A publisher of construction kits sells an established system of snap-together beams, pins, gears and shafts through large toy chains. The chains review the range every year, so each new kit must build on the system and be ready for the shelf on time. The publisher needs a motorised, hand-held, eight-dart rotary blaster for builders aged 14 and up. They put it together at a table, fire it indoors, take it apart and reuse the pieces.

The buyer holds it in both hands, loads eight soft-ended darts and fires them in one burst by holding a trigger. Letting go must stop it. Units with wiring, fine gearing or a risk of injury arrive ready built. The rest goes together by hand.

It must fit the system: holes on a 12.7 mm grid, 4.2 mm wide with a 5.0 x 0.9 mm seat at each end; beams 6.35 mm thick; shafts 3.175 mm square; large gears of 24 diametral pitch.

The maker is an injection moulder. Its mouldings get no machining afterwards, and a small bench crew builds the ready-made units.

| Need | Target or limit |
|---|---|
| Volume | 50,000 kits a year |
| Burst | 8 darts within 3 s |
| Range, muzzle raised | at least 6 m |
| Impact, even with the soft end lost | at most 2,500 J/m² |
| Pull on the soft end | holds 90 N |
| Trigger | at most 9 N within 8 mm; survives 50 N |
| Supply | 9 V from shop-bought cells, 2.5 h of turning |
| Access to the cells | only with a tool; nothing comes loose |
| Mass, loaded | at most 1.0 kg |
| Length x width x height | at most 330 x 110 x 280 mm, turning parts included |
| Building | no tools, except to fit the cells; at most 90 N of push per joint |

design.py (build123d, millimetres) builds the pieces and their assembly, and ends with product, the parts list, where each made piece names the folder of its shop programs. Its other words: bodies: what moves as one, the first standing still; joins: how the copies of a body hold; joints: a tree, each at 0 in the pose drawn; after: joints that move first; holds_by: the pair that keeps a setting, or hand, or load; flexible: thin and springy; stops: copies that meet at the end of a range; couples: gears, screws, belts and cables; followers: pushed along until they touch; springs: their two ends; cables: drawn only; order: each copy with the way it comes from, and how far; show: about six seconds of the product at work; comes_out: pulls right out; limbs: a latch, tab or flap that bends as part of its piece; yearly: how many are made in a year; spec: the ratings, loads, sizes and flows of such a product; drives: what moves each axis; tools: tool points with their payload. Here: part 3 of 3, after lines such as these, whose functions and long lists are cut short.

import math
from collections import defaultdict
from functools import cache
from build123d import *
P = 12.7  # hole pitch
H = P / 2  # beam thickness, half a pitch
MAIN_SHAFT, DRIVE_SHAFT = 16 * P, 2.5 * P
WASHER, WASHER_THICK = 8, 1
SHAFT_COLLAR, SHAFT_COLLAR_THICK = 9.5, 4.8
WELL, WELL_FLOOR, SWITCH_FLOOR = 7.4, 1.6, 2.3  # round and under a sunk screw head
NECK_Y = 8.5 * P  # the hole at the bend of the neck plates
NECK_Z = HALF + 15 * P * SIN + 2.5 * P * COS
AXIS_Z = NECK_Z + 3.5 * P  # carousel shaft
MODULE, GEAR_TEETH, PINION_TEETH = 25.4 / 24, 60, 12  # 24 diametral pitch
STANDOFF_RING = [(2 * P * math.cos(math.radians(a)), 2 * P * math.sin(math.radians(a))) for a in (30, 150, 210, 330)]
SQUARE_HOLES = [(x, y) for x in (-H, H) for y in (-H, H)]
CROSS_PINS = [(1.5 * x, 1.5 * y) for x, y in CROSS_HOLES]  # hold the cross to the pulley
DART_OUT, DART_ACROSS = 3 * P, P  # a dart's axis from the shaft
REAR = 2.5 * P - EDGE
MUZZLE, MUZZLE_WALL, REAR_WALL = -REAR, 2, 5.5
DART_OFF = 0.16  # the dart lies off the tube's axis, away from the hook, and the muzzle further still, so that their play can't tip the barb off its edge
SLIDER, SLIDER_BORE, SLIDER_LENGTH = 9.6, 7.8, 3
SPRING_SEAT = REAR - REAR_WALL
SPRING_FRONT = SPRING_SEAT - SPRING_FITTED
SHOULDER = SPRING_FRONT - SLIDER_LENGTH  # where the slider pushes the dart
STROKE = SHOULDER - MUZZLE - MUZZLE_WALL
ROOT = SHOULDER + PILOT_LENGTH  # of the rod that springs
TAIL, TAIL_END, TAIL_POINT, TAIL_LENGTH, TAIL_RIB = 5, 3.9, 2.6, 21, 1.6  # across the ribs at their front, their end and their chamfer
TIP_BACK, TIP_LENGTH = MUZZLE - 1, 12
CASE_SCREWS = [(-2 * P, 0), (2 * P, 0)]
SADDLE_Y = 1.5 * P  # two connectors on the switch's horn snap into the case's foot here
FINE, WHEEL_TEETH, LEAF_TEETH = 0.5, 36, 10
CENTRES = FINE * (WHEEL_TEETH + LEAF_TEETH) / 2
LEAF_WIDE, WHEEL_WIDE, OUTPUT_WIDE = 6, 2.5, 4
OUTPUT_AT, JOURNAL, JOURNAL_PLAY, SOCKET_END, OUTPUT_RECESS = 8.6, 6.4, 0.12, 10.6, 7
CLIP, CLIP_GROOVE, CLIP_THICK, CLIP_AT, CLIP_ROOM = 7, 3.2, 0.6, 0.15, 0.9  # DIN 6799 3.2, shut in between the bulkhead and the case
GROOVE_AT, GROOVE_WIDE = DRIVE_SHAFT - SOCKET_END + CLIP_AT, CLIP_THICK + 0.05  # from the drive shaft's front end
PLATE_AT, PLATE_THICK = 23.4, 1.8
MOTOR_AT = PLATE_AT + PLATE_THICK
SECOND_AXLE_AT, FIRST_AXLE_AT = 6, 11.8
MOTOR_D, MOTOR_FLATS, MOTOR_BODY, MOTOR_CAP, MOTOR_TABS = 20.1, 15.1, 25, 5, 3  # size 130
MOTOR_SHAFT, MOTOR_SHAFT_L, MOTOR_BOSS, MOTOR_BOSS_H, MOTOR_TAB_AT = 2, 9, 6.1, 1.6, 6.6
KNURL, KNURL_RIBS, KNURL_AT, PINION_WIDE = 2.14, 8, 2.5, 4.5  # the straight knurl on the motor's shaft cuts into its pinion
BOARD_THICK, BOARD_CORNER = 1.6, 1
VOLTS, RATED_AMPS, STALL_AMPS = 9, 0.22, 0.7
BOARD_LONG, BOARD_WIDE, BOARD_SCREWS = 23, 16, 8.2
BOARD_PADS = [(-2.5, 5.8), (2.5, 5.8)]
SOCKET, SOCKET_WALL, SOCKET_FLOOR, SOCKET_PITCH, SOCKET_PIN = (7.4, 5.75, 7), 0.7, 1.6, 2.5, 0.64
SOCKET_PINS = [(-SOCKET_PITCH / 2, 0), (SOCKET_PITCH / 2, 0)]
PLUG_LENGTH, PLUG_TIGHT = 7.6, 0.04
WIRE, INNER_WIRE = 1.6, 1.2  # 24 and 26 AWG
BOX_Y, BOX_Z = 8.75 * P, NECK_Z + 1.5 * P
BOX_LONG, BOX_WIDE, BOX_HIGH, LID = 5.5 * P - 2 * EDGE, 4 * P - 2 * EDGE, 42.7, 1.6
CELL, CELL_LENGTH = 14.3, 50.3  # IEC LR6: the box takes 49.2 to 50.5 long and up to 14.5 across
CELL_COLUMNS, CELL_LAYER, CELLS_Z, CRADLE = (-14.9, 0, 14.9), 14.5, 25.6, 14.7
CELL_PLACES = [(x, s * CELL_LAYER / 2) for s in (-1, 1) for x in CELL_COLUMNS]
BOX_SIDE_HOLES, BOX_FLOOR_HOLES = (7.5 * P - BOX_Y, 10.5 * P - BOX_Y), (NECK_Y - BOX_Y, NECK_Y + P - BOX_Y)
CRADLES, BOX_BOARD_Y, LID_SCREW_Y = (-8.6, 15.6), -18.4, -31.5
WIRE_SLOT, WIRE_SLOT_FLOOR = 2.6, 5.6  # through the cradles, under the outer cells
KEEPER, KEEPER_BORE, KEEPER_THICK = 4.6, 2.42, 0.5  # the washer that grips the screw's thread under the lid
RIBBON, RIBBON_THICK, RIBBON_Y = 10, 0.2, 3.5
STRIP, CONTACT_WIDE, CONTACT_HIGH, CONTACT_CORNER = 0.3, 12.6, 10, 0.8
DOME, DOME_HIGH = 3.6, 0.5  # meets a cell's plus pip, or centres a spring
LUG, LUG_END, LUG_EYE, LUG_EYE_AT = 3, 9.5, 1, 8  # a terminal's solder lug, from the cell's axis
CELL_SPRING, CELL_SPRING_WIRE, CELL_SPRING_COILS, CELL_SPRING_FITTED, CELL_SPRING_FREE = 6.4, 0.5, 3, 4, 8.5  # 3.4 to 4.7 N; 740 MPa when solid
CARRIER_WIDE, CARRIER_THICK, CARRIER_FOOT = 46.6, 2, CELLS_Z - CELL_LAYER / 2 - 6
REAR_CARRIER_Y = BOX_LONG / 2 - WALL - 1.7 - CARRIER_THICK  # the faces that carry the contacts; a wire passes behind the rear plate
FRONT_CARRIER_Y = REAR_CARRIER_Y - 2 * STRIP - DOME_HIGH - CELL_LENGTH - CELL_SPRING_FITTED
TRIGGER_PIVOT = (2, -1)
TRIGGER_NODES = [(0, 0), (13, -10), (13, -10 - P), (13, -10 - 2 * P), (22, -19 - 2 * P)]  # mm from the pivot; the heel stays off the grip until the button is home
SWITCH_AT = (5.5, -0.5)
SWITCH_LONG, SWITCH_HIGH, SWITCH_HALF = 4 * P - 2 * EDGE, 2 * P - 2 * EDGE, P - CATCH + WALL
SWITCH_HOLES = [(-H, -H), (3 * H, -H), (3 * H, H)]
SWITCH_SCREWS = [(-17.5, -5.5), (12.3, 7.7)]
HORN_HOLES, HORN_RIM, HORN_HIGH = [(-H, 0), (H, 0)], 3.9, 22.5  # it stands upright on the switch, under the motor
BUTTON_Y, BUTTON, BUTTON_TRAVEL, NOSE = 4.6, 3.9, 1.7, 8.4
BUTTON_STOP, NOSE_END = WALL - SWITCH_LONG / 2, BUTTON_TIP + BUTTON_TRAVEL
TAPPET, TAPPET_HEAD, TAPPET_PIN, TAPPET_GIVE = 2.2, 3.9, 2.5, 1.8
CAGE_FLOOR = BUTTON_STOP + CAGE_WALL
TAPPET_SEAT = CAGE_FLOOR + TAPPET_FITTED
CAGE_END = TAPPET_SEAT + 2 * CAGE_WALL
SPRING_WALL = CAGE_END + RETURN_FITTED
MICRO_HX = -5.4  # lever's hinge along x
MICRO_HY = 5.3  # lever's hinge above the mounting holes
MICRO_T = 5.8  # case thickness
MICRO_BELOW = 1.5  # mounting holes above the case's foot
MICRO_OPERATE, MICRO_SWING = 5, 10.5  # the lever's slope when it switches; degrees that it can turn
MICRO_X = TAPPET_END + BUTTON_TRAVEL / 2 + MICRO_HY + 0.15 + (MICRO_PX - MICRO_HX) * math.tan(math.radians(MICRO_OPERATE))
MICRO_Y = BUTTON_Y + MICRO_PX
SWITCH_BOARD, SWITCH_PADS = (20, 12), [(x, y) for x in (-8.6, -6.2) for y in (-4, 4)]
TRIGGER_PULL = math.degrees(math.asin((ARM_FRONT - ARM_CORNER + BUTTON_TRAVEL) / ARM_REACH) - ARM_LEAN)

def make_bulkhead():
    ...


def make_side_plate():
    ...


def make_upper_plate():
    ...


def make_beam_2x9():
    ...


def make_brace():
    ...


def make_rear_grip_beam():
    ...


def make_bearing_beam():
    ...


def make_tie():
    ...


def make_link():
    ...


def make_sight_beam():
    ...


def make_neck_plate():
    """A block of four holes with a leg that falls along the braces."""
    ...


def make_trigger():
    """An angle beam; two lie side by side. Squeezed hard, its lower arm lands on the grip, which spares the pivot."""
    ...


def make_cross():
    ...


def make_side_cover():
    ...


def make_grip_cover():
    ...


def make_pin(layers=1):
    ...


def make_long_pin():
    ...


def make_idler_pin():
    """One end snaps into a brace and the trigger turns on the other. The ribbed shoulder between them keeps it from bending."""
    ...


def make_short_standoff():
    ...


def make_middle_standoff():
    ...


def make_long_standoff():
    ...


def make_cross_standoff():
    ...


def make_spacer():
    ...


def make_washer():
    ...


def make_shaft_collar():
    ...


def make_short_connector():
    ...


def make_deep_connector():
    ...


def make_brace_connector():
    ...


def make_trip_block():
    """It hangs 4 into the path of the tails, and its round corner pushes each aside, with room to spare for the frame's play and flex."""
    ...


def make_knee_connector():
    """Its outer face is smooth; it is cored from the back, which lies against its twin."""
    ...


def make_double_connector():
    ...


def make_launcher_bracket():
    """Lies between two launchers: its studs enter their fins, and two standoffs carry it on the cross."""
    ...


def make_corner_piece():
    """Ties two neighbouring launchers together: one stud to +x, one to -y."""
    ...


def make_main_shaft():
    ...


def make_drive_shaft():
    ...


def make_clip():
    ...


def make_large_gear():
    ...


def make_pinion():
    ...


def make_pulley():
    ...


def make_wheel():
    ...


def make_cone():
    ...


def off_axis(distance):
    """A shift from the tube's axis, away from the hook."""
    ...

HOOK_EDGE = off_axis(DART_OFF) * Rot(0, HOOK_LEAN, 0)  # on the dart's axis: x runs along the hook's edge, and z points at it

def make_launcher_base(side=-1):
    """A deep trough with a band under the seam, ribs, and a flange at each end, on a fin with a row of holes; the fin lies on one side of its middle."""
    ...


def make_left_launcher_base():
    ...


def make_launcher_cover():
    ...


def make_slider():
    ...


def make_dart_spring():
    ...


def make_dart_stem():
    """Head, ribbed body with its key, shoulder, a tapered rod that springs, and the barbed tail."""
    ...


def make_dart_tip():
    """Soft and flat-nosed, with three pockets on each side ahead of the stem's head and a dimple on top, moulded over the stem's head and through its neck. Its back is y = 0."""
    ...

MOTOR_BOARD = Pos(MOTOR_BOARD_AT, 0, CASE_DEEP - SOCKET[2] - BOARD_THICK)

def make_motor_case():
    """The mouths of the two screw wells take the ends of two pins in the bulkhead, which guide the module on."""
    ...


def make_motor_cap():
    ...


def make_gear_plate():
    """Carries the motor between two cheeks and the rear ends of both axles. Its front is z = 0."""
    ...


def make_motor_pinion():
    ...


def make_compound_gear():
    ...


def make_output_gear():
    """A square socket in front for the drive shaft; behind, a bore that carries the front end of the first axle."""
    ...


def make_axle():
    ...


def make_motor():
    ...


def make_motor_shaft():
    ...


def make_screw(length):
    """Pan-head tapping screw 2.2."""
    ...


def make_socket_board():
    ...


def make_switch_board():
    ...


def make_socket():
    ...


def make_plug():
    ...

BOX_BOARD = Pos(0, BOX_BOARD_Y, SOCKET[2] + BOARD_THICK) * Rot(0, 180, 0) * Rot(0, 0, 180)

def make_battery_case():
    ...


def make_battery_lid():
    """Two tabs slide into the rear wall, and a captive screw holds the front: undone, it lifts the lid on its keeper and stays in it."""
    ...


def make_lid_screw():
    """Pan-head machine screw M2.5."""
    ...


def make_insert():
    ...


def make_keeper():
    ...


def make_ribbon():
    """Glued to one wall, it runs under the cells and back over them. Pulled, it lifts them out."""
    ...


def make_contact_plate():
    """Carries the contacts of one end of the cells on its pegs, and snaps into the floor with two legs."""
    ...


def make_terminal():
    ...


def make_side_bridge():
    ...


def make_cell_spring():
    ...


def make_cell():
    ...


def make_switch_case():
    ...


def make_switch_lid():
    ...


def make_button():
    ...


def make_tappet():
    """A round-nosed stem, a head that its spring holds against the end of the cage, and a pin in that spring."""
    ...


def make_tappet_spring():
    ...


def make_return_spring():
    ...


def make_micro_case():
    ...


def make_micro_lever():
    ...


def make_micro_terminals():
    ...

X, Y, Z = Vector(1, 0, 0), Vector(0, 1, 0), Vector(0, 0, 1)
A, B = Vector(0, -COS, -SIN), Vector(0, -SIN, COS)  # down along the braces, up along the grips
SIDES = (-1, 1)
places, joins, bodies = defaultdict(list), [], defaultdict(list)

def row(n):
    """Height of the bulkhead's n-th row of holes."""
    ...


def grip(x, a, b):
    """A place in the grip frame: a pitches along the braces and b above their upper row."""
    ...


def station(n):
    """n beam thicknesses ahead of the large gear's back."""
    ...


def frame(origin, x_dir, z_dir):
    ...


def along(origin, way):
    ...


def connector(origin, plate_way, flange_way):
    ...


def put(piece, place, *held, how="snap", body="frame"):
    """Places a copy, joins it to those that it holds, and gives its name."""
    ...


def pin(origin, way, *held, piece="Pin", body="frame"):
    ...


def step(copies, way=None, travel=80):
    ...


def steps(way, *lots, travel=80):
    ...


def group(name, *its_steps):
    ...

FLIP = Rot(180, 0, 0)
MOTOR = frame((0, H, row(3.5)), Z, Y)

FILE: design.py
ROTOR = MOTOR * Pos(CENTRES, 0, MOTOR_AT) * FLIP
motor_case, motor_cap = put("Motor case", MOTOR), put("Motor cap", MOTOR)
gear_plate = put("Gear plate", MOTOR * Pos(0, 0, PLATE_AT))
axles = [put("Axle", MOTOR * Pos(x, 0, z)) for x, z in ((0, FIRST_AXLE_AT), (-CENTRES, SECOND_AXLE_AT))]
joins += [[axles[0], gear_plate, "press"], [axles[1], gear_plate, "press"], [axles[1], motor_case, "press"]]
motor, motor_shaft = put("Motor", ROTOR), put("Motor shaft", ROTOR, body="rotor")
motor_pinion = put("Motor pinion", MOTOR * Pos(CENTRES, 0, PLATE_AT - PINION_WIDE - 0.3), motor_shaft, how="press", body="rotor")
first_gear = put("First gear", MOTOR * Pos(0, 0, OUTPUT_AT + LEAF_WIDE), body="first gear")
second_gear = put("Second gear", MOTOR * Pos(-CENTRES, 0, OUTPUT_AT), body="second gear")
output_gear = put("Output gear", MOTOR, body="output")
drive_shaft = put("Drive shaft", MOTOR * Pos(0, 0, SOCKET_END - DRIVE_SHAFT), output_gear, how="press", body="output")
clip = put("Clip", MOTOR * Pos(0, 0, CLIP_AT + (GROOVE_WIDE - CLIP_THICK) / 2), drive_shaft, body="output")
motor_screws = [put("Long screw", MOTOR * Pos(x, y, PLATE_AT - WELL_FLOOR) * FLIP) for x, y in CASE_SCREWS]
motor_board = put("Motor board", MOTOR * MOTOR_BOARD)
SOCKETS = [MOTOR * MOTOR_BOARD * Pos(0, 0, BOARD_THICK), Pos(0, BOX_Y, BOX_Z) * BOX_BOARD * Pos(0, 0, BOARD_THICK)]
motor_socket = put("Socket", SOCKETS[0], motor_board, how="solder")
motor_board_screws = [put("Short screw", MOTOR * MOTOR_BOARD * Pos(s * BOARD_SCREWS, 0) * FLIP) for s in SIDES]
motor_mounts = [put("Short connector", connector((s * 3 * H, H, row(1.5)), Y, X * s)) for s in SIDES]
motor_pins = [pin((s * P, P, row(2)), X, motor_case, mount) for s, mount in zip(SIDES, motor_mounts)]
order = [
    group("motor board", step(motor_board), step(motor_socket, Y)),
    group("motor cap", step(motor_cap), *steps(-Y, "@motor board", motor_board_screws)),
    group("motor", step(gear_plate), step([motor, motor_shaft], Y), step(motor_pinion, -Y)),
    group("drive shaft", step(drive_shaft), step(clip, -Z)),
    group("motor module", step(motor_case), *steps(Y, output_gear, axles, second_gear, first_gear, "@motor", "@motor cap"), *steps(-Y, motor_screws, "@drive shaft"),
          *[part for s, mount, its_pin in zip(SIDES, motor_mounts, motor_pins) for part in steps(X * s, its_pin, mount)])]

# ---- Battery box
BOX = Pos(0, BOX_Y, BOX_Z)
CARRIERS = [BOX * frame((0, FRONT_CARRIER_Y, CELLS_Z), -X, Y), BOX * frame((0, REAR_CARRIER_Y, CELLS_Z), X, -Y)]
battery_case, battery_lid = put("Battery case", BOX), put("Battery lid", BOX * Pos(0, 0, BOX_HIGH))
insert = put("Insert", BOX * Pos(0, LID_SCREW_Y, BOX_HIGH - KEEPER_THICK), battery_case, how="press")
lid_screw = put("Lid screw", BOX * Pos(0, LID_SCREW_Y, BOX_HIGH + LID))
keeper = put("Keeper", BOX * Pos(0, LID_SCREW_Y, BOX_HIGH), lid_screw, how="press")
ribbon = put("Ribbon", BOX * Pos(0, RIBBON_Y), battery_case, how="glue")
carriers = [put("Contact plate", place, battery_case) for place in CARRIERS]
# Each layer is three cells in series, and a wire joins the layers. A cell lies the same way as the one under it, so that none has to pass a spring on its way in.
# The springs are soldered on before the contacts are pressed onto their plastic pegs.
contacts = []
for carrier, place, sprung, inward in zip(carriers, CARRIERS, ((1,), (0, 2)), (Y, -Y)):
    layers = [place * Pos(0, s * CELL_LAYER / 2) for s in SIDES]
    terminals = [put("Terminal", row_place * Pos(CELL_COLUMNS[0], 0) * Rot(0, 0, turn), carrier, how="press") for row_place, turn in zip(layers, (180, 0))]
    bridges = [put("Side bridge", row_place, carrier, how="press") for row_place in layers]
    seats = {(bridges if column else terminals)[k]: row_place * Pos(CELL_COLUMNS[column], 0, STRIP) for k, row_place in enumerate(layers) for column in sprung}
    order += [group(f"sprung {seat}", step(seat), step(put("Cell spring", spot, seat, how="solder"), inward)) for seat, spot in seats.items()]
    contacts.append([f"@sprung {strip}" if strip in seats else strip for strip in terminals + bridges])
cells = [put("Cell", CARRIERS[0] * Pos(x, y, STRIP) * (Pos(0, 0, DOME_HIGH + CELL_LENGTH) * FLIP if x else Pos(0, 0, CELL_SPRING_FITTED))) for x, y in CELL_PLACES]
battery_board = put("Battery board", BOX * BOX_BOARD)
battery_socket = put("Socket", SOCKETS[1], battery_board, how="solder")
battery_board_screws = [put("Short screw", BOX * BOX_BOARD * Pos(s * BOARD_SCREWS, 0) * FLIP) for s in SIDES]
order += [
    group("battery board", step(battery_board), step(battery_socket, -Z)),
    group("front contacts", step(carriers[0]), *steps(Y, *contacts[0])),
    group("rear contacts", step(carriers[1]), *steps(-Y, *contacts[1])),
    group("battery box", step(battery_case), *steps(Z, insert, "@battery board", battery_board_screws, "@front contacts", "@rear contacts", ribbon))]

# ---- Body
side_plates = [put("Side plate", frame((s * 4.5 * H, 6 * P, AXIS_Z), Y, X)) for s in SIDES]
bulkhead = put("Bulkhead", frame((0, H / 2, row(4.5)), Z, Y), *motor_mounts)
bearing_beam = put("Bearing beam", frame((0, 5 * P + H / 2, AXIS_Z), X, Y))
upper_plates = [put("Upper plate", frame((s * 1.5 * H, 3 * P, row(8.5)), Y, X)) for s in SIDES]
locating_pins = [pin((0, H, row(n)), Y, bulkhead) for n in (1.5, 5.5)]
front_corners, rear_corners, front_pins, rear_pins, battery_pins, upper_standoffs = [], [], [], [], [], []
for s, plate, upper in zip(SIDES, side_plates, upper_plates):
    front_corners.append([put("Deep connector", connector((s * 3 * H, H, row(n)), Y, X * -s), bulkhead) for n in (5.5, 7.5)])
    front_pins.append([pin((s * 2 * P, 3 * H, row(n)), X, plate, corner) for n, corner in zip((5, 8), front_corners[-1])])
    rear_corners.append(put("Short connector", connector((s * 3 * H, 5 * P, AXIS_Z), -Y, X * -s), bearing_beam))
    rear_pins.append([pin((s * 2 * P, 4.5 * P, row(n)), X, plate, rear_corners[-1]) for n in (6, 7)])
    battery_pins.append([pin((s * 2 * P, BOX_Y + y, row(5)), X, plate, battery_case) for y in BOX_SIDE_HOLES])
    upper_standoffs.append([pin((s * 1.5 * P, y * P, row(n)), X, plate, upper, piece="Middle standoff") for y, n in ((2.5, 8), (3.5, 7), (4.5, 8))])
RAIL_SEATS = (2 * P, 4 * P)
rail_seats = [put("Double connector", frame((0, y, row(10)), Y * s, -Z), *upper_plates) for s, y in zip(SIDES, RAIL_SEATS)]
SHAFT_END = 5 * P + H + WASHER_THICK + SHAFT_COLLAR_THICK + 0.3
main_shaft = put("Main shaft", frame((0, SHAFT_END, AXIS_Z), X, -Y), body="carousel")
rear_washer = put("Washer", along((0, 5 * P + H + WASHER_THICK / 2, AXIS_Z), Y))
rear_collar = put("Shaft collar", frame((0, SHAFT_END - 0.25 - SHAFT_COLLAR_THICK / 2, AXIS_Z), X, Y), main_shaft, how="press", body="carousel")
order += [
    step(side_plates[0]), *steps(X, front_pins[0] + rear_pins[0] + battery_pins[0] + upper_standoffs[0], *front_corners[0], rear_corners[0]),
    step(bulkhead, -Y), step(locating_pins, Y, 160), step("@motor module", Y, 160),
    *steps(X, upper_plates[0], *rail_seats, upper_plates[1]), *steps(Y, *front_corners[1], travel=160),
    group("rear bearing", step(bearing_beam), step(rear_corners[1], -Y)), step("@rear bearing", Y, 120),
    step(main_shaft, -Y, 100), *steps(Y, rear_washer, rear_collar, travel=100),
    *steps(X, "@battery box", front_pins[1] + rear_pins[1] + battery_pins[1] + upper_standoffs[1], side_plates[1])]

# ---- Switch
SWITCH = frame(grip(0, *SWITCH_AT), A, -X)
MICROSWITCH = SWITCH * frame((MICRO_X, MICRO_Y, MICRO_T / 2), -Y, -Z)
SWITCH_PCB = SWITCH * frame((MICRO_X + MICRO_BELOW, 0, 0), Y, X)
switch_case, switch_lid = put("Switch case", SWITCH), put("Switch lid", SWITCH)
switch_screws = [put("Short screw", SWITCH * Pos(x, y, SWITCH_FLOOR)) for x, y in SWITCH_SCREWS]
button = put("Button", SWITCH * Pos(0, BUTTON_Y), body="button")
tappet = put("Tappet", SWITCH * Pos(0, BUTTON_Y), body="tappet")
tappet_spring = put("Tappet spring", SWITCH * along((CAGE_FLOOR, BUTTON_Y, 0), X), body="button")
return_spring = put("Return spring", SWITCH * along((CAGE_END, BUTTON_Y, 0), X))
switch_board = put("Switch board", SWITCH_PCB)
microswitch = [put("Microswitch", MICROSWITCH), put("Microswitch lever", MICROSWITCH, body="lever"), put("Microswitch terminals", MICROSWITCH, switch_board, how="solder")]
saddles = [put("Black connector", connector((s * H, SADDLE_Y, row(1)), -Z, X * -s), motor_case) for s in SIDES]
saddle_pins = [[pin((s * H, SADDLE_Y + y, row(0.5)), X, half, saddle) for y, _ in HORN_HOLES] for s, half, saddle in zip(SIDES, (switch_lid, switch_case), saddles)]
plugs = [put("Plug", place * Pos(0, 0, SOCKET_FLOOR), socket, how="press") for place, socket in zip(SOCKETS, (motor_socket, battery_socket))]
order += [
    group("switch board", step(switch_board), step(microswitch, -A)),
    group("tappet", step(tappet), step(tappet_spring, -A)),
    group("button", step(button), step("@tappet", -X), step(return_spring, A)),
    group("switch", step(switch_case), *steps(-X, "@switch board", "@button", switch_lid, switch_screws),
          *[part for s, saddle, its_pins in zip(SIDES, saddles, saddle_pins) for part in steps(X * s, its_pins, saddle)])]

# ---- Grip frame
FEET = grip(0, 1, -10), grip(0, 14, -2.5)
TIE_WAY, TIE_MIDDLE = (FEET[0] - FEET[1]).normalized(), (FEET[0] + FEET[1]) / 2
necks = [put("Neck plate", frame((s * H / 2, NECK_Y, NECK_Z), Y, X)) for s in SIDES]
neck_pin = pin((0, NECK_Y + H, NECK_Z + H), X, *necks)
rear_grips = [put("Rear grip beam", frame(grip(s * 1.5 * H, 0.5, -5), B, X)) for s in SIDES]
foregrips = [put("Foregrip beam", frame(grip(s * 1.5 * H, 13.5, 1.5), B, X)) for s in SIDES]
braces = [put("Brace", frame(grip(s * 2.5 * H, 5.5, -0.5), A, X)) for s in SIDES]
ties = [put("Tie", frame(TIE_MIDDLE + X * s * 1.5 * H, TIE_WAY, X)) for s in SIDES]
tie_standoff = pin(TIE_MIDDLE, X, *ties, piece="Middle standoff")
links = [[put("Link", frame(TIE_MIDDLE + TIE_WAY * end * (6 * P + 0.03) + X * s * H / 2, TIE_WAY, X)) for end in (1, -1)] for s in SIDES]
link_pins = [pin(TIE_MIDDLE + TIE_WAY * end * 6.5 * P, X, *pair) for end, pair in zip((1, -1), zip(*links))]
grip_seats = {(a, b): put("Double connector", frame(grip(0, a, b), B, A * (1 - 2 * a)), *rear_grips) for a in (0, 1) for b in (-3.5, -7.5)}
foregrip_top = put("Double connector", frame(grip(0, 13.5, 5.5), A, B), *foregrips)
TRIGGERS = [frame(grip(s * H / 2, *TRIGGER_PIVOT), A, -X) for s in SIDES]
triggers = [put("Trigger", place, body="trigger") for place in TRIGGERS]
trigger_pins = [pin(grip(0, *TRIGGER_PIVOT) + A * a + B * b, X, *triggers, body="trigger") for a, b in TRIGGER_NODES[-2:]]
layer = []
for k, s in enumerate(SIDES):
    hanger = put("Short connector", connector((s * P, NECK_Y + H, BOX_Z), -Z, X * s), battery_case)
    brace_end = put("Brace connector", connector(grip(s * P, 11, -0.5), X * -s, -A), braces[k])
    knee = put("Knee connector", connector(grip(s * H, 11.5, -0.5), A, X * s), brace_end)
    layer.append({
        "hanger": hanger, "brace end": brace_end, "knee": knee,
        "hanger pins": [pin((s * H, NECK_Y + n * P, row(4)), X, necks[k], hanger) for n in (0, 1)],
        "long pins": [pin(grip(s * P, a, 0), X * -s, braces[k], rear_grips[k], necks[k], piece="Long pin") for a in (0, 1)],
        "brace pins": [pin(grip(s * P, a, -1), X, braces[k], rear_grips[k]) for a in (0, 1)],
        "switch pins": [pin(grip(s * P, *SWITCH_AT) + A * a + B * b, X, braces[k], (switch_lid, switch_case)[k]) for a, b in SWITCH_HOLES],
        "idler": pin(grip(s * P, *TRIGGER_PIVOT), X * -s, braces[k], piece="Idler pin"),
        "knee pin": pin(grip(s * H, 13.5, -1), X, knee, foregrips[k]),
        "foot pins": [pin(foot + X * s * H, X, beam[k], link) for foot, beam, link in zip(FEET, (rear_grips, foregrips), links[k])],
        "tie pins": [pin(TIE_MIDDLE + TIE_WAY * end * n * P + X * s * H, X, ties[k], link) for end, link in zip((1, -1), links[k]) for n in (4.5, 5.5)]})
near, far = layer
strap_covers = [put("Grip cover", frame(grip(0, 2 * a - 0.5, -5.5), B, A * (2 * a - 1))) for a in (0, 1)]
strap_pins = [[pin(grip(0, 2 * a - 0.5, b), A, strap_covers[a], grip_seats[a, b]) for b in (-3.5, -7.5)] for a in (0, 1)]
order += [
    group("back strap", step([grip_seats[0, -3.5], grip_seats[0, -7.5]]), *steps(-A, strap_pins[0], strap_covers[0])),
    group("front strap", step([grip_seats[1, -3.5], grip_seats[1, -7.5]]), *steps(A, strap_pins[1], strap_covers[1])),
    *[group(name, step(side["brace end"]), step(side["knee"], A)) for name, side in zip(("near knee", "far knee"), layer)],
    group("trigger", step(triggers[0]), *steps(X, trigger_pins, triggers[1])),
    group("grip frame", step(braces[0]),
          *steps(X, near["long pins"] + near["brace pins"] + near["switch pins"] + [near["idler"]], rear_grips[0], necks[0], neck_pin, necks[1],
                 "@back strap", "@front strap", "@trigger", "@switch", "@near knee", "@far knee"),
          *steps(-X, near["knee pin"], foregrips[0]), *steps(X, foregrip_top, near["foot pins"], links[0], link_pins, links[1]),
          *steps(-X, near["tie pins"], ties[0]),
          *steps(X, [tie_standoff, far["knee pin"], *far["foot pins"], *far["tie pins"]], [ties[1], rear_grips[1], foregrips[1]],
                 far["long pins"] + far["brace pins"] + far["switch pins"] + [far["idler"]], braces[1]),
          *[part for s, side in zip(SIDES, layer) for part in steps(X * s, side["hanger pins"], side["hanger"])]),
    step(plugs[0], Y, 120), step(plugs[1], -Z), step("@grip frame", -Z, 120)]

# ---- Carousel: four pairs of launchers, tied at the corners and carried by the cross
QUARTERS = [Pos(0, 0, AXIS_Z) * Rot(0, 90 * q, 0) for q in range(4)]
LAUNCHERS = [quarter * Pos(s * DART_ACROSS, station(12), DART_OUT) for quarter in QUARTERS for s in SIDES]
DART_PLACES = [place * off_axis(DART_OFF) for place in LAUNCHERS]


def turning(piece, place, *held, how="snap"):
    return put(piece, place, *held, how=how, body="carousel")

def on_shaft(n):
    return frame((0, station(n), AXIS_Z), X, -Y)


def way_in(place, way):
    return (place * Pos(way)).position - place.position


bases, hoods, springs, sliders, stems, tips = [], [], [], [], [], []
for n, (place, dart) in enumerate(zip(LAUNCHERS, DART_PLACES), 1):
    bases.append(turning("Left launcher base" if n % 2 else "Launcher base", place))
    hoods.append(turning("Launcher cover", place, bases[-1], how="weld"))  # ultrasonic; the ridges are drawn as moulded, 0.2 into the cover, before they melt
    springs.append(turning("Dart spring", place * along((0, SPRING_FRONT, 0), Y)))
    sliders.append(put("Slider", place * off_axis(DART_OFF / 2) * along((0, SHOULDER + SLIDER_LENGTH / 2, 0), Y), body=f"slider {n}"))
    stems.append(put("Dart stem", dart, body=f"dart {n}"))
    tips.append(put("Dart tip", dart * Pos(0, TIP_BACK), stems[-1], how="overmould", body=f"dart {n}"))
    order.append(group(f"launcher {n}", step(bases[-1]), *steps(way_in(place, Z), sliders[-1], springs[-1], hoods[-1])))
large_gear = turning("Large gear", on_shaft(0.5), main_shaft, how="press")
pulley, cross = turning("Pulley", on_shaft(2.5)), turning("Cross", on_shaft(3.5))
gear_standoffs = [turning("Short standoff", on_shaft(1.5) * Pos(*spot), large_gear, pulley) for spot in STANDOFF_RING]
pulley_pins = [turning("Pin", on_shaft(3) * Pos(*spot), pulley, cross) for spot in CROSS_PINS]
pair_ties, cross_standoffs = [], []
for q, quarter in enumerate(QUARTERS):
    pair, neighbours = bases[2 * q:2 * q + 2], (bases[2 * q], bases[2 * q - 1])
    bracket = turning("Launcher bracket", quarter * frame((0, station(10), 3 * H), Z, Y), *pair)
    pair_ties.append([bracket, turning("Pair standoff", quarter * along((0, station(12), 2 * P), X), *pair)])
    cross_standoffs += [turning("Cross standoff", quarter * frame((0, station(7), n * P), X, Y), cross, bracket) for n in (1, 2)]
    corners = [turning("Corner piece", quarter * frame((-2 * P, station(n), 2 * P), x_dir, z_dir), *neighbours) for n, x_dir, z_dir in ((9, -Z, Y), (14, X, -Y))]
    strut = turning("Long standoff", quarter * frame((-2 * P, station(11.5), 2 * P), Z, Y), *corners)
    spacers = [[turning("Spacer", quarter * along((x, station(n), z), way)) for n in (9, 14)] for x, z, way in ((-2.5 * H, 2 * P, X), (-2 * P, 2.5 * H, Z))]
    order.append(group(f"corner {q + 1}", step(corners[0]), *steps(-Y, strut, corners[1]),
                       *steps(way_in(quarter, X), spacers[0], f"@launcher {2 * q + 1}"), *steps(way_in(quarter, -Z), spacers[1], f"@launcher {(2 * q - 1) % 8 + 1}")))
collars = [turning("Shaft collar", on_shaft(n) * Pos(0, 0, s * SHAFT_COLLAR_THICK / 2), main_shaft, how="press") for n, s in ((4, 1), (16, -1), (17, 1))]
wheel, nose = turning("Wheel", on_shaft(16)), turning("Nose cone", on_shaft(17))  # the wheel stands between two collars
nose_pins = [turning("Pin", on_shaft(17) * Pos(*spot) * Rot(0, 0, 50 * k), wheel, nose) for k, spot in enumerate(SQUARE_HOLES)]
front_washers = [put("Washer", along((0, -WASHER_THICK / 2, z), Y)) for z in (AXIS_Z, row(3.5))]
pinion = put("Pinion", frame((0, station(0.5), row(3.5)), X, -Y), drive_shaft, how="press", body="output")
pinion_collar = put("Shaft collar", frame((0, station(1) - SHAFT_COLLAR_THICK / 2, row(3.5)), X, -Y), drive_shaft, how="press", body="output")
order += [
    group("lower half", step("@corner 3"), *steps(-X, pair_ties[2], "@corner 4")),
    group("carousel", step("@corner 1"), *steps(X, pair_ties[0], "@corner 2"), *steps(-Z, pair_ties[1] + pair_ties[3], "@lower half"),
          *steps(Y, cross_standoffs, cross, pulley_pins, pulley, gear_standoffs, large_gear)),
    *steps(-Y, front_washers, pinion, pinion_collar, "@carousel", *collars[:2], wheel, collars[2], nose_pins, nose, travel=150)]

# ---- Rail, sights and covers
rail = put("Rail", frame((0, H, row(10.75)), Y, Z))
rail_pins = [pin((0, y, row(10.5)), Z, rail, seat) for y, seat in zip(RAIL_SEATS, rail_seats)]
trip = put("Trip block", connector((0, -2.5 * P, row(10.5)), -Z, Y), rail)
rail_cone = put("Rail cone", Pos(0, 0, row(10.5)) * FLIP)
cone_pins = [pin((x, y, row(10.5)), Z, rail, rail_cone) for x, y in SQUARE_HOLES]
sight = put("Sight beam", frame((0, 4.5 * P, row(11.25)), X, Z))
rear_sights = [put("Rear sight pin", Pos(s * H, 4.5 * P, row(11.5)) * FLIP * Rot(0, 0, 45 + 45 * -s), sight, rail) for s in SIDES]
front_sight = put("Front sight pin", Pos(0, -3 * P, row(11)) * Rot(0, 0, 90), rail)
order += [
    group("rail", step(rail), *steps(-Z, [trip, *cone_pins], rail_cone), *steps(Z, sight, [*rear_sights, front_sight])),
    *steps(Z, rail_pins, "@rail", cells[:3], cells[3:], keeper, travel=100),
    {"put": [battery_lid], "path": [[0, -1.7, 0], [0, 0, 60]]}, step(lid_screw, Z)]
for k, s in enumerate(SIDES):
    covers, cover_pins = [], []
    for y in (3.5 * P, 8.5 * P):
        for up in SIDES:
            covers.append(put("Side cover", frame((s * 2.5 * P, y, AXIS_Z + up * P), Y * -up * s, X * s)))
            cover_pins += [pin((s * 2.5 * P, y + end * 2 * P, AXIS_Z + up * H), X, covers[-1], side_plates[k]) for end in SIDES]
    for beam, a, b in ((rear_grips[k], 0.5, -5.5), (foregrips[k], 13.5, 3)):
        covers.append(put("Grip cover", frame(grip(s * P, a, b), B, X * s)))
        cover_pins += [pin(grip(s * P, a, b + n), X, covers[-1], beam) for n in (2, -1)]
    order += steps(X * s, cover_pins, *covers)
for n, (stem, tip) in enumerate(zip(stems, tips), 1):
    order += [group(f"dart {n}", step(stem), step(tip, -Y)), step(f"@dart {n}", -Y, 110)]


def copies(piece, part):
    return [place * part for place in places[piece]]


if __name__ == "__main__":
    assembly = Compound(children=[
        *copies("Bulkhead", make_bulkhead()),  # Bulkhead
        *copies("Side plate", make_side_plate()),  # Side plate
        *copies("Upper plate", make_upper_plate()),  # Upper plate
        *copies("Rail", make_beam_2x9()),  # Rail
        *copies("Foregrip beam", make_beam_2x9()),  # Foregrip beam
        *copies("Brace", make_brace()),  # Brace
        *copies("Rear grip beam", make_rear_grip_beam()),  # Rear grip beam
        *copies("Bearing beam", make_bearing_beam()),  # Bearing beam
        *copies("Tie", make_tie()),  # Tie
        *copies("Link", make_link()),  # Link
        *copies("Sight beam", make_sight_beam()),  # Sight beam
        *copies("Neck plate", make_neck_plate()),  # Neck plate
        *copies("Trigger", make_trigger()),  # Trigger
        *copies("Side cover", make_side_cover()),  # Side cover
        *copies("Grip cover", make_grip_cover()),  # Grip cover
        *copies("Pin", make_pin()),  # Pin
        *copies("Front sight pin", make_pin()),  # Front sight pin
        *copies("Long pin", make_long_pin()),  # Long pin
        *copies("Rear sight pin", make_long_pin()),  # Rear sight pin
        *copies("Idler pin", make_idler_pin()),  # Idler pin
        *copies("Short standoff", make_short_standoff()),  # Short standoff
        *copies("Middle standoff", make_middle_standoff()),  # Middle standoff
        *copies("Pair standoff", make_middle_standoff()),  # Pair standoff
        *copies("Long standoff", make_long_standoff()),  # Long standoff
        *copies("Cross standoff", make_cross_standoff()),  # Cross standoff
        *copies("Spacer", make_spacer()),  # Spacer
        *copies("Washer", make_washer()),  # Washer
        *copies("Shaft collar", make_shaft_collar()),  # Shaft collar
        *copies("Short connector", make_short_connector()),  # Short connector
        *copies("Black connector", make_short_connector()),  # Black connector
        *copies("Deep connector", make_deep_connector()),  # Deep connector
        *copies("Brace connector", make_brace_connector()),  # Brace connector
        *copies("Knee connector", make_knee_connector()),  # Knee connector
        *copies("Double connector", make_double_connector()),  # Double connector
        *copies("Trip block", make_trip_block()),  # Trip block
        *copies("Launcher bracket", make_launcher_bracket()),  # Launcher bracket
        *copies("Corner piece", make_corner_piece()),  # Corner piece
        *copies("Main shaft", make_main_shaft()),  # Main shaft
        *copies("Drive shaft", make_drive_shaft()),  # Drive shaft
        *copies("Large gear", make_large_gear()),  # Large gear
        *copies("Pinion", make_pinion()),  # Pinion
        *copies("Pulley", make_pulley()),  # Pulley
        *copies("Cross", make_cross()),  # Cross
        *copies("Wheel", make_wheel()),  # Wheel
        *copies("Nose cone", make_cone()),  # Nose cone
        *copies("Rail cone", make_cone()),  # Rail cone
        *copies("Launcher base", make_launcher_base()),  # Launcher base
        *copies("Left launcher base", make_left_launcher_base()),  # Left launcher base
        *copies("Launcher cover", make_launcher_cover()),  # Launcher cover
        *copies("Slider", make_slider()),  # Slider
        *copies("Dart spring", make_dart_spring()),  # Dart spring
        *copies("Dart stem", make_dart_stem()),  # Dart stem
        *copies("Dart tip", make_dart_tip()),  # Dart tip
        *copies("Motor case", make_motor_case()),  # Motor case
        *copies("Motor cap", make_motor_cap()),  # Motor cap
        *copies("Gear plate", make_gear_plate()),  # Gear plate
        *copies("Motor pinion", make_motor_pinion()),  # Motor pinion
        *copies("First gear", make_compound_gear()),  # First gear
        *copies("Second gear", make_compound_gear()),  # Second gear
        *copies("Output gear", make_output_gear()),  # Output gear
        *copies("Battery case", make_battery_case()),  # Battery case
        *copies("Battery lid", make_battery_lid()),  # Battery lid
        *copies("Contact plate", make_contact_plate()),  # Contact plate
        *copies("Terminal", make_terminal()),  # Terminal
        *copies("Side bridge", make_side_bridge()),  # Side bridge
        *copies("Cell spring", make_cell_spring()),  # Cell spring
        *copies("Switch case", make_switch_case()),  # Switch case
        *copies("Switch lid", make_switch_lid()),  # Switch lid
        *copies("Button", make_button()),  # Button
        *copies("Tappet", make_tappet()),  # Tappet
        *copies("Tappet spring", make_tappet_spring()),  # Tappet spring
        *copies("Return spring", make_return_spring()),  # Return spring
        *copies("Motor board", make_socket_board()),  # Motor board
        *copies("Battery board", make_socket_board()),  # Battery board
        *copies("Switch board", make_switch_board()),  # Switch board
        *copies("Axle", make_axle()),  # Axle
        *copies("Clip", make_clip()),  # Clip
        *copies("Short screw", make_screw(6.5)),  # Short screw
        *copies("Long screw", make_screw(9.5)),  # Long screw
        *copies("Lid screw", make_lid_screw()),  # Lid screw
        *copies("Insert", make_insert()),  # Insert
        *copies("Keeper", make_keeper()),  # Keeper
        *copies("Ribbon", make_ribbon()),  # Ribbon
        *copies("Cell", make_cell()),  # Cell
        *copies("Motor", make_motor()),  # Motor
        *copies("Motor shaft", make_motor_shaft()),  # Motor shaft
        *copies("Microswitch", make_micro_case()),  # Microswitch
        *copies("Microswitch lever", make_micro_lever()),  # Microswitch lever
        *copies("Microswitch terminals", make_micro_terminals()),  # Microswitch terminals
        *copies("Socket", make_socket()),  # Socket
        *copies("Plug", make_plug()),  # Plug
    ])

# ======================================================================== the product


def point(place, x=0, y=0, z=0):
    return [round(v, 3) for v in (place * Pos(x, y, z)).position]


def vector(v):
    return [round(c, 6) for c in v]


def wire(d, finish, *points):
    return {"d": d, "finish": finish, "through": [["frame", [round(c, 2) for c in p]] for p in points]}


def route(place, *points):
    return [(place * Pos(*p)).position for p in points]


def core(n, way):
    """One core of a twin lead: the way gives the lead's middle and the side on which its cores lie."""
    return [middle + side.normalized() * (2 * n - 1) * WIRE / 2 for middle, side in way]


def switch_pad(n, side):
    return MICRO_X + MICRO_BELOW + BOARD_THICK, SWITCH_PADS[2 * n][0], side * SWITCH_PADS[1][1]


def plug_end(socket, pole):
    return route(socket, *[(SOCKET_PINS[pole][0], 0, SOCKET_FLOOR + PLUG_LENGTH + out) for out in (1.5, 0, -1.9)])


CHANNEL = (P + SWITCH_HALF) / 2  # between the switch and a brace
BATTERY_WAY = [(grip(0, 7.3, -0.14), B), (grip(0, 7.72, -0.14), B), (grip(2, 8.2, -0.2), A + B), (grip(3.5, 8.65, -0.8), A), (grip(-2, 8.55, -1.35), A - B), (grip(-8.7, 8.2, -1.15), A - B),
               (grip(-CHANNEL, 7.6, -0.6), -B), (grip(-CHANNEL, 7, -0.5), -B), (grip(-CHANNEL, 5, -0.35), -B), (grip(-CHANNEL, 3.2, -0.3), -B), (grip(-CHANNEL, 2.2, 0.4), -A - B),
               (grip(-7, 1.3, 1.1), X - A - B), (grip(-1.5, 0.1, 1.2), X)]
MOTOR_WAY = [(grip(0, 7.3, -0.86), B), (grip(0, 7.62, -0.86), B), (grip(1.8, 7.92, -0.82), B), (grip(5.4, 8.04, -0.74), B), (grip(9.2, 7.9, -0.63), B), (grip(CHANNEL, 7.55, -0.53), B),
             (grip(CHANNEL, 7, -0.5), B), (grip(CHANNEL, 6, -0.42), B + X), (grip(CHANNEL, 5, -0.35), X), (grip(CHANNEL, 4.3, -0.25), X - B), (grip(CHANNEL, 3.6, -0.15), -B),
             (grip(CHANNEL, 2.3, 0.1), -A - B), (grip(9.8, 1.45, 0.55), -A - Z), (grip(4, 1.35, 1), -Z)]
LUG_X, LUG_UP, LUG_DOWN = CELL_COLUMNS[-1], CELLS_Z + CELL_LAYER / 2 + LUG_EYE_AT, CELLS_Z - CELL_LAYER / 2 - LUG_EYE_AT
UNDER_CELLS, BEHIND_FRONT, BEHIND_REAR = WIRE_SLOT_FLOOR + 2, FRONT_CARRIER_Y - CARRIER_THICK - 2.6, REAR_CARRIER_Y + CARRIER_THICK + 0.7
cables = [
    wire(INNER_WIRE, "red plastic", *route(BOX, (LUG_X, FRONT_CARRIER_Y, LUG_UP), (LUG_X, FRONT_CARRIER_Y - 3, LUG_UP - 2.5), (LUG_X - 1, BEHIND_FRONT, 28), (11, BEHIND_FRONT, 15), (7.5, -27.5, 10.8)),
         *route(BOX * BOX_BOARD, (4.4, 6.6, -1.6), (*BOARD_PADS[1], 0))),
    wire(INNER_WIRE, "black plastic", *route(BOX, (-LUG_X, REAR_CARRIER_Y - STRIP, LUG_DOWN), (-LUG_X, 24, 8.6), *[(-LUG_X, y, UNDER_CELLS) for y in CRADLES[::-1]], (-13.8, -16, 9.4), (-11.2, -22.2, 10.2)),
         *route(BOX * BOX_BOARD, (-6, 5.8, -1.7), (*BOARD_PADS[0], 0))),
    wire(INNER_WIRE, "blue plastic", *route(BOX, (LUG_X, FRONT_CARRIER_Y + STRIP, LUG_DOWN), (LUG_X, -19, 8.6), *[(LUG_X, y, UNDER_CELLS) for y in CRADLES], (11, 22, 7), (0, 24.5, 6), (-8, 28, 6),
                                            (-10.5, BEHIND_REAR - 0.8, 9), (-11.5, BEHIND_REAR, 14), (-13, BEHIND_REAR, 24), (-LUG_X, BEHIND_REAR, 35), (-LUG_X, BEHIND_REAR - 0.9, LUG_UP - 2), (-LUG_X, REAR_CARRIER_Y, LUG_UP))),
    # The motor's wires are soldered with the cap lifted off, and then lie in a loop behind the gear plate.
    wire(INNER_WIRE, "black plastic", *route(MOTOR * MOTOR_BOARD, (*BOARD_PADS[1], 0), (2.3, 5.8, -6), (3, 6.3, -11.5), (7.6, 7.3, -14.6), (12.2, 8.3, -11.5), (13, 8.6, -7), (13.1, 8.4, -2), (13.7, 6.8, 1.6), (14.5, 3.7, 3.2)),
         *route(ROTOR, (-MOTOR_TAB_AT, -0.5, -MOTOR_BODY - 1.6))),
    wire(INNER_WIRE, "red plastic", *route(MOTOR * MOTOR_BOARD, (*BOARD_PADS[0], 0), (-2.5, 5.3, -6), (-1.8, 2.6, -12), (2, -3, -15), (8, -7.5, -13.5), (14, -8.6, -10), (21, -8.6, -6), (26.5, -8.5, -2.4), (29, -7.2, 1.8), (29, -4, 3.8)),
         *route(ROTOR, (MOTOR_TAB_AT, 0.5, -MOTOR_BODY - 1.6))),
    *[wire(WIRE, "black rubber", *route(SWITCH, switch_pad(n, -1), (10.5 - 0.8 * n, 2.2 * n - 6.8, -3.6), (16.5 - n, 2 * n - 0.6, -2)), *core(n, BATTERY_WAY), *plug_end(SOCKETS[1], 1 - n)) for n in (0, 1)],
    *[wire(WIRE, "black rubber", *route(SWITCH, switch_pad(n, 1), (11, 2.2 * n - 8, 3.4), (17, 1.8 * n - 6, 0.9)), *core(n, MOTOR_WAY), *plug_end(SOCKETS[0], 1 - n)) for n in (0, 1)]]


def made(folder, material, finish, **more):
    return {"folder": folder, "material": material, "finish": finish, **more}


BLUE, DARK, LIGHT, GREY, BLACK, ORANGE = (f"{colour} plastic" for colour in ("#14509b", "#3c3e42", "#c9cdd9", "#87868a", "#1b1b1f", "#f2702a"))
POM = "acetal (POM)"
MOTOR_NAME, MICRO_NAME = "small brushed DC motor 130, 9 V, 9000 rpm, 0.7 A stalled, knurled shaft", "subminiature change-over microswitch with lever, 13 x 6, 3 A, PCB"
STAGE = WHEEL_TEETH / LEAF_TEETH
RATIO = STAGE ** 3 * GEAR_TEETH / PINION_TEETH  # 233 to 1
MOTOR_RPM, MOTOR_RATED, MOTOR_STALL, EFFICIENCY = 9000, 0.0012, 0.0045, 0.65  # free; N m; N m behind the cells and the fuse
TAIL_BEND, TAIL_FREE, FLIGHT = 2, 1.1, 110  # degrees of the dart's rod, until the tail meets its hole and until the barb is free; mm until a dart is out
DARTS = range(1, len(LAUNCHERS) + 1)
TRIP_LEAD, SHOT = 15.5, 0.3  # degrees before the top at which a dart is let go, and turned while it leaves
SHOW_SPEED, SHOT_SECONDS = 90, 0.1
show, turned = [{"move": {"trigger": TRIGGER_PULL}, "seconds": 0.4}], 0
for angle, n in sorted((-math.degrees(math.atan2(place.position.X, place.position.Z - AXIS_Z)) % 360 - TRIP_LEAD, n) for n, place in zip(DARTS, DART_PLACES)):
    show += [{"move": {"carousel": angle}, "seconds": (angle - turned) / SHOW_SPEED, "steady": True},
             {"move": {"carousel": angle + SHOT, f"dart {n}": FLIGHT}, "seconds": SHOT_SECONDS, "steady": True}]
    turned = angle + SHOT
show += [{"move": {"carousel": 360}, "seconds": (360 - turned) / SHOW_SPEED, "steady": True}, {"move": {"trigger": 0}, "seconds": 0.4}]

# It is held in both hands and has no stand: set down on its two narrow grips, it tips sideways at about 5 degrees.
product = {
    "name": "Motorised eight-dart rotary blaster kit",
    "yearly": 50000,
    "pieces": {
        "Bulkhead": made("bulkhead", "ABS", BLUE),
        "Side plate": made("side_plate", "ABS", BLUE),
        "Upper plate": made("upper_plate", "ABS", DARK),
        "Rail": made("beam_2x9", "ABS", DARK),
        "Foregrip beam": made("beam_2x9", "ABS", BLUE),
        "Brace": made("brace", "ABS", DARK),
        "Rear grip beam": made("rear_grip_beam", "ABS", BLUE),
        "Bearing beam": made("bearing_beam", "ABS", DARK),
        "Tie": made("tie", "ABS", BLUE),
        "Link": made("link", "ABS", DARK),
        "Sight beam": made("sight_beam", "ABS", DARK),
        "Neck plate": made("neck_plate", "ABS", DARK),
        "Trigger": made("trigger", "ABS", ORANGE),
        "Side cover": made("side_cover", "ABS", LIGHT),
        "Grip cover": made("grip_cover", "ABS", LIGHT),
        "Pin": made("pin", POM, GREY),
        "Front sight pin": made("pin", POM, ORANGE),
        "Long pin": made("long_pin", POM, GREY),
        "Rear sight pin": made("long_pin", POM, ORANGE),
        "Idler pin": made("idler_pin", POM, GREY),
        "Short standoff": made("short_standoff", POM, GREY),
        "Middle standoff": made("middle_standoff", POM, BLACK),
        "Pair standoff": made("middle_standoff", POM, GREY),
        "Long standoff": made("long_standoff", POM, GREY),
        "Cross standoff": made("cross_standoff", POM, LIGHT),
        "Spacer": made("spacer", POM, BLACK),
        "Washer": made("washer", POM, BLACK),
        "Shaft collar": made("shaft_collar", "TPE", "black rubber"),
        "Short connector": made("short_connector", POM, GREY),
        "Black connector": made("short_connector", POM, BLACK),
        "Deep connector": made("deep_connector", POM, GREY),
        "Brace connector": made("brace_connector", POM, BLACK),
        "Knee connector": made("knee_connector", POM, GREY),
        "Double connector": made("double_connector", POM, BLACK),
        "Trip block": made("trip_block", POM, BLACK),
        "Launcher bracket": made("launcher_bracket", POM, GREY),
        "Corner piece": made("corner_piece", POM, GREY),
        "Main shaft": made("main_shaft", "alloy steel 42CrMo4", "nickel"),
        "Drive shaft": made("drive_shaft", "alloy steel 42CrMo4", "nickel"),
        "Large gear": made("large_gear", POM, DARK),
        "Pinion": made("pinion", "PA6", DARK),
        "Pulley": made("pulley", "ABS", BLUE),
        "Cross": made("cross", "ABS", LIGHT),
        "Wheel": made("wheel", "ABS", BLUE),
        "Nose cone": made("cone", "ABS", ORANGE),
        "Rail cone": made("cone", "ABS", GREY),
        "Launcher base": made("launcher_base", "PC", DARK),
        "Left launcher base": made("left_launcher_base", "PC", DARK),
        "Launcher cover": made("launcher_cover", "PC", "smoky clear"),
        "Slider": made("slider", POM, ORANGE),
        "Dart spring": made("dart_spring", "spring steel", "nickel"),
        "Dart stem": made("dart_stem", POM, ORANGE),
        "Dart tip": made("dart_tip", "TPE", "#ff8a3c plastic"),
        "Motor case": made("motor_case", "ABS", "#5c5d62 plastic"),
        "Motor cap": made("motor_cap", "ABS", "#5c5d62 plastic"),
        "Gear plate": made("gear_plate", "ABS", DARK),
        "Motor pinion": made("motor_pinion", POM, "white plastic"),
        "First gear": made("first_gear", "PA6", "white plastic"),
        "Second gear": made("second_gear", POM, "white plastic"),
        "Output gear": made("output_gear", "PA6", "white plastic"),
        "Battery case": made("battery_case", "ABS", DARK),
        "Battery lid": made("battery_lid", "ABS", "#a9a9ad plastic"),
        "Contact plate": made("contact_plate", "ABS", DARK),
        "Terminal": made("terminal", "steel DC01", "nickel"),
        "Side bridge": made("side_bridge", "steel DC01", "nickel"),
        "Cell spring": made("cell_spring", "spring steel", "nickel"),
        "Switch case": made("switch_case", "ABS", BLACK),
        "Switch lid": made("switch_lid", "ABS", BLACK),
        "Button": made("button", POM, ORANGE),
        "Tappet": made("tappet", POM, "white plastic"),
        "Tappet spring": made("tappet_spring", "spring steel", "nickel"),
        "Return spring": made("return_spring", "spring steel", "nickel"),
        "Motor board": made("motor_board", "FR4", "green"),
        "Battery board": made("battery_board", "FR4", "green"),
        "Switch board": made("switch_board", "FR4", "green"),
        "Axle": {"bought": "ISO2338 2x14"},
        "Clip": {"bought": "DIN6799 3.2"},
        "Short screw": {"bought": "TAPPING 2.2x6.5"},
        "Long screw": {"bought": "TAPPING 2.2x9.5"},
        "Lid screw": {"bought": "ISO7045 M2.5x6"},
        "Insert": {"bought": "INSERT M2.5x4"},
        "Keeper": {"bought": "nylon retaining washer for M2.5 screws, 4.6 x 0.5", "material": "PA6", "finish": "white plastic", "grams": 0.01},
        "Ribbon": {"bought": "polyester battery pull ribbon 10 x 0.2", "material": "fabric", "finish": "black fabric", "grams": 0.2, "flexible": True},
        "Cell": {"bought": "CELL AA", "grams": 23},
        "Motor": {"bought": MOTOR_NAME, "material": "steel", "finish": "zinc steel", "grams": 16.6},
        "Motor shaft": {"bought": MOTOR_NAME, "material": "steel", "finish": "steel", "grams": 0.27},
        "Microswitch": {"bought": MICRO_NAME, "material": "pbt", "finish": "black plastic", "grams": 0.45},
        "Microswitch lever": {"bought": MICRO_NAME, "material": "stainless steel 301", "finish": "stainless steel", "grams": 0.1},
        "Microswitch terminals": {"bought": MICRO_NAME, "material": "brass", "finish": "silver-plated", "grams": 0.066},
        "Socket": {"bought": "JST B2B-XH-A board socket, 2 poles, 3 A", "material": "PA6", "finish": "white plastic", "grams": 0.2},
        "Plug": {"bought": "JST XHP-2 plug with crimp contacts, 2 poles, 3 A", "material": "PA6", "finish": "white plastic", "grams": 0.25},
    },
    "bodies": dict(bodies),
    "joins": joins,
    "joints": [
        {"name": "carousel", "type": "hinge", "on": "frame", "moves": "carousel", "at": [0, 0, AXIS_Z], "axis": [0, 1, 0], "after": {f"dart {n}": FLIGHT for n in DARTS}},
        *[{"name": name, "type": "hinge", "on": "frame", "moves": name, "at": point(MOTOR, x, 0, z), "axis": [0, 1, 0]}
          for name, x, z in (("output", 0, 0), ("second gear", -CENTRES, OUTPUT_AT + 4), ("first gear", 0, OUTPUT_AT + 10), ("rotor", CENTRES, MOTOR_AT))],
        {"name": "trigger", "type": "hinge", "on": "frame", "moves": "trigger", "at": vector(grip(0, *TRIGGER_PIVOT)), "axis": [1, 0, 0], "range": [0, TRIGGER_PULL], "holds_by": "hand"},
        {"name": "button", "type": "slide", "on": "frame", "moves": "button", "at": point(SWITCH, BUTTON_STOP, BUTTON_Y), "axis": vector(A), "range": [0, BUTTON_TRAVEL]},
        {"name": "tappet", "type": "slide", "on": "button", "moves": "tappet", "at": point(SWITCH, TAPPET_SEAT, BUTTON_Y), "axis": vector(-A), "range": [0, TAPPET_GIVE]},
        {"name": "lever", "type": "hinge", "on": "frame", "moves": "lever", "at": point(MICROSWITCH, MICRO_HX, MICRO_HY, MICRO_T / 2), "axis": vector(way_in(MICROSWITCH, -Z)), "range": [0, MICRO_SWING]},
        *[{"name": f"dart {n}", "type": "slide", "on": "carousel", "moves": f"dart {n}", "at": point(place), "axis": [0, -1, 0], "range": [0, FLIGHT], "comes_out": True,
           "after": {f"tail {n}": TAIL_FREE}, "holds_by": [stem, hood]} for n, place, stem, hood in zip(DARTS, DART_PLACES, stems, hoods)],
        *[{"name": f"slider {n}", "type": "slide", "on": "carousel", "moves": f"slider {n}", "at": point(place, 0, SHOULDER), "axis": [0, -1, 0], "range": [0, STROKE]}
          for n, place in zip(DARTS, LAUNCHERS)]],

    "limbs": [{"name": f"tail {n}", "of": stem, "box": [[-3, ROOT + 0.2, -3], [3, REAR + TAIL_LENGTH + 1, 3]], "at": point(place, 0, ROOT + 0.2), "axis": vector(way_in(place * HOOK_EDGE, -X)), "range": [0, TAIL_BEND]}
              for n, place, stem in zip(DARTS, DART_PLACES, stems)],
    "stops": [{"joint": "trigger", "at": 0, "between": [triggers[0], necks[0]]}, {"joint": "trigger", "at": TRIGGER_PULL, "between": [triggers[0], switch_lid]}],
    "couples": [
        {"follows": "output", "drive": "carousel", "ratio": -GEAR_TEETH / PINION_TEETH, "between": [pinion, large_gear]},
        {"follows": "second gear", "drive": "output", "ratio": -STAGE, "between": [second_gear, output_gear]},
        {"follows": "first gear", "drive": "second gear", "ratio": -STAGE, "between": [first_gear, second_gear]},
        {"follows": "rotor", "drive": "first gear", "ratio": -STAGE, "between": [motor_pinion, first_gear]}],
    "followers": [
        {"joint": "button", "between": [button, triggers[0]], "toward": -1},
        {"joint": "lever", "between": [microswitch[1], tappet], "toward": -1},
        {"joint": "tappet", "between": [tappet, microswitch[1]], "toward": -1},
        *[{"joint": f"tail {n}", "between": [f"tail {n}", trip, hood], "toward": -1} for n, hood in zip(DARTS, hoods)],
        *[{"joint": f"slider {n}", "between": [slider, stem], "toward": 1} for n, slider, stem in zip(DARTS, sliders, stems)]],
    "springs": [
        {"copy": return_spring, "from": ["button", point(SWITCH, CAGE_END, BUTTON_Y)], "to": ["frame", point(SWITCH, SPRING_WALL, BUTTON_Y)]},
        {"copy": tappet_spring, "from": ["button", point(SWITCH, CAGE_FLOOR, BUTTON_Y)], "to": ["tappet", point(SWITCH, TAPPET_SEAT, BUTTON_Y)]},
        *[{"copy": spring, "from": [f"slider {n}", point(place, 0, SPRING_FRONT)], "to": ["carousel", point(place, 0, SPRING_SEAT)]} for n, place, spring in zip(DARTS, LAUNCHERS, springs)]],
    "drives": [{"joint": "carousel", "by": [motor, motor_shaft], "rated": round(MOTOR_RATED * RATIO * EFFICIENCY, 2), "peak": round(MOTOR_STALL * RATIO * EFFICIENCY, 2),
                "speed": round(MOTOR_RPM / RATIO * 6), "brake": False}],
    "tools": [{"on": hoods[0], "at": point(LAUNCHERS[0], 0, MUZZLE), "payload_kg": 0.024}],
    # One rail: 9 V from six AA cells, 0.22 A at rated load and 0.7 A at most. The resettable fuse on the battery board holds 0.25 A and opens on a jammed motor.
    # Terminals - battery board - plug - twin lead - switch board (microswitch in the plus core: common to the motor, working contact to the battery, resting contact to minus) - twin lead - plug - motor board (100 nF) - motor.
    # Letting go of the trigger cuts the drive and shorts the motor, which slows it but doesn't hold it. There is no controller, holding brake, encoder or sensor.
    # Each twin lead is one cable, listed here as its two cores; the two are soldered in when the switch is built
    "cables": cables,
    "order": order,
    "show": show,
    "spec": {"grams": 800, "size": [None, 92, 240], "volts": VOLTS, "run_hours": 2.5,
             "work": [{"drive": "trigger", "by": "finger", "out": "lever", "travel": 8, "newtons": 9}],
             "loads": [{"joint": "trigger", "newtons": 50}]},
}
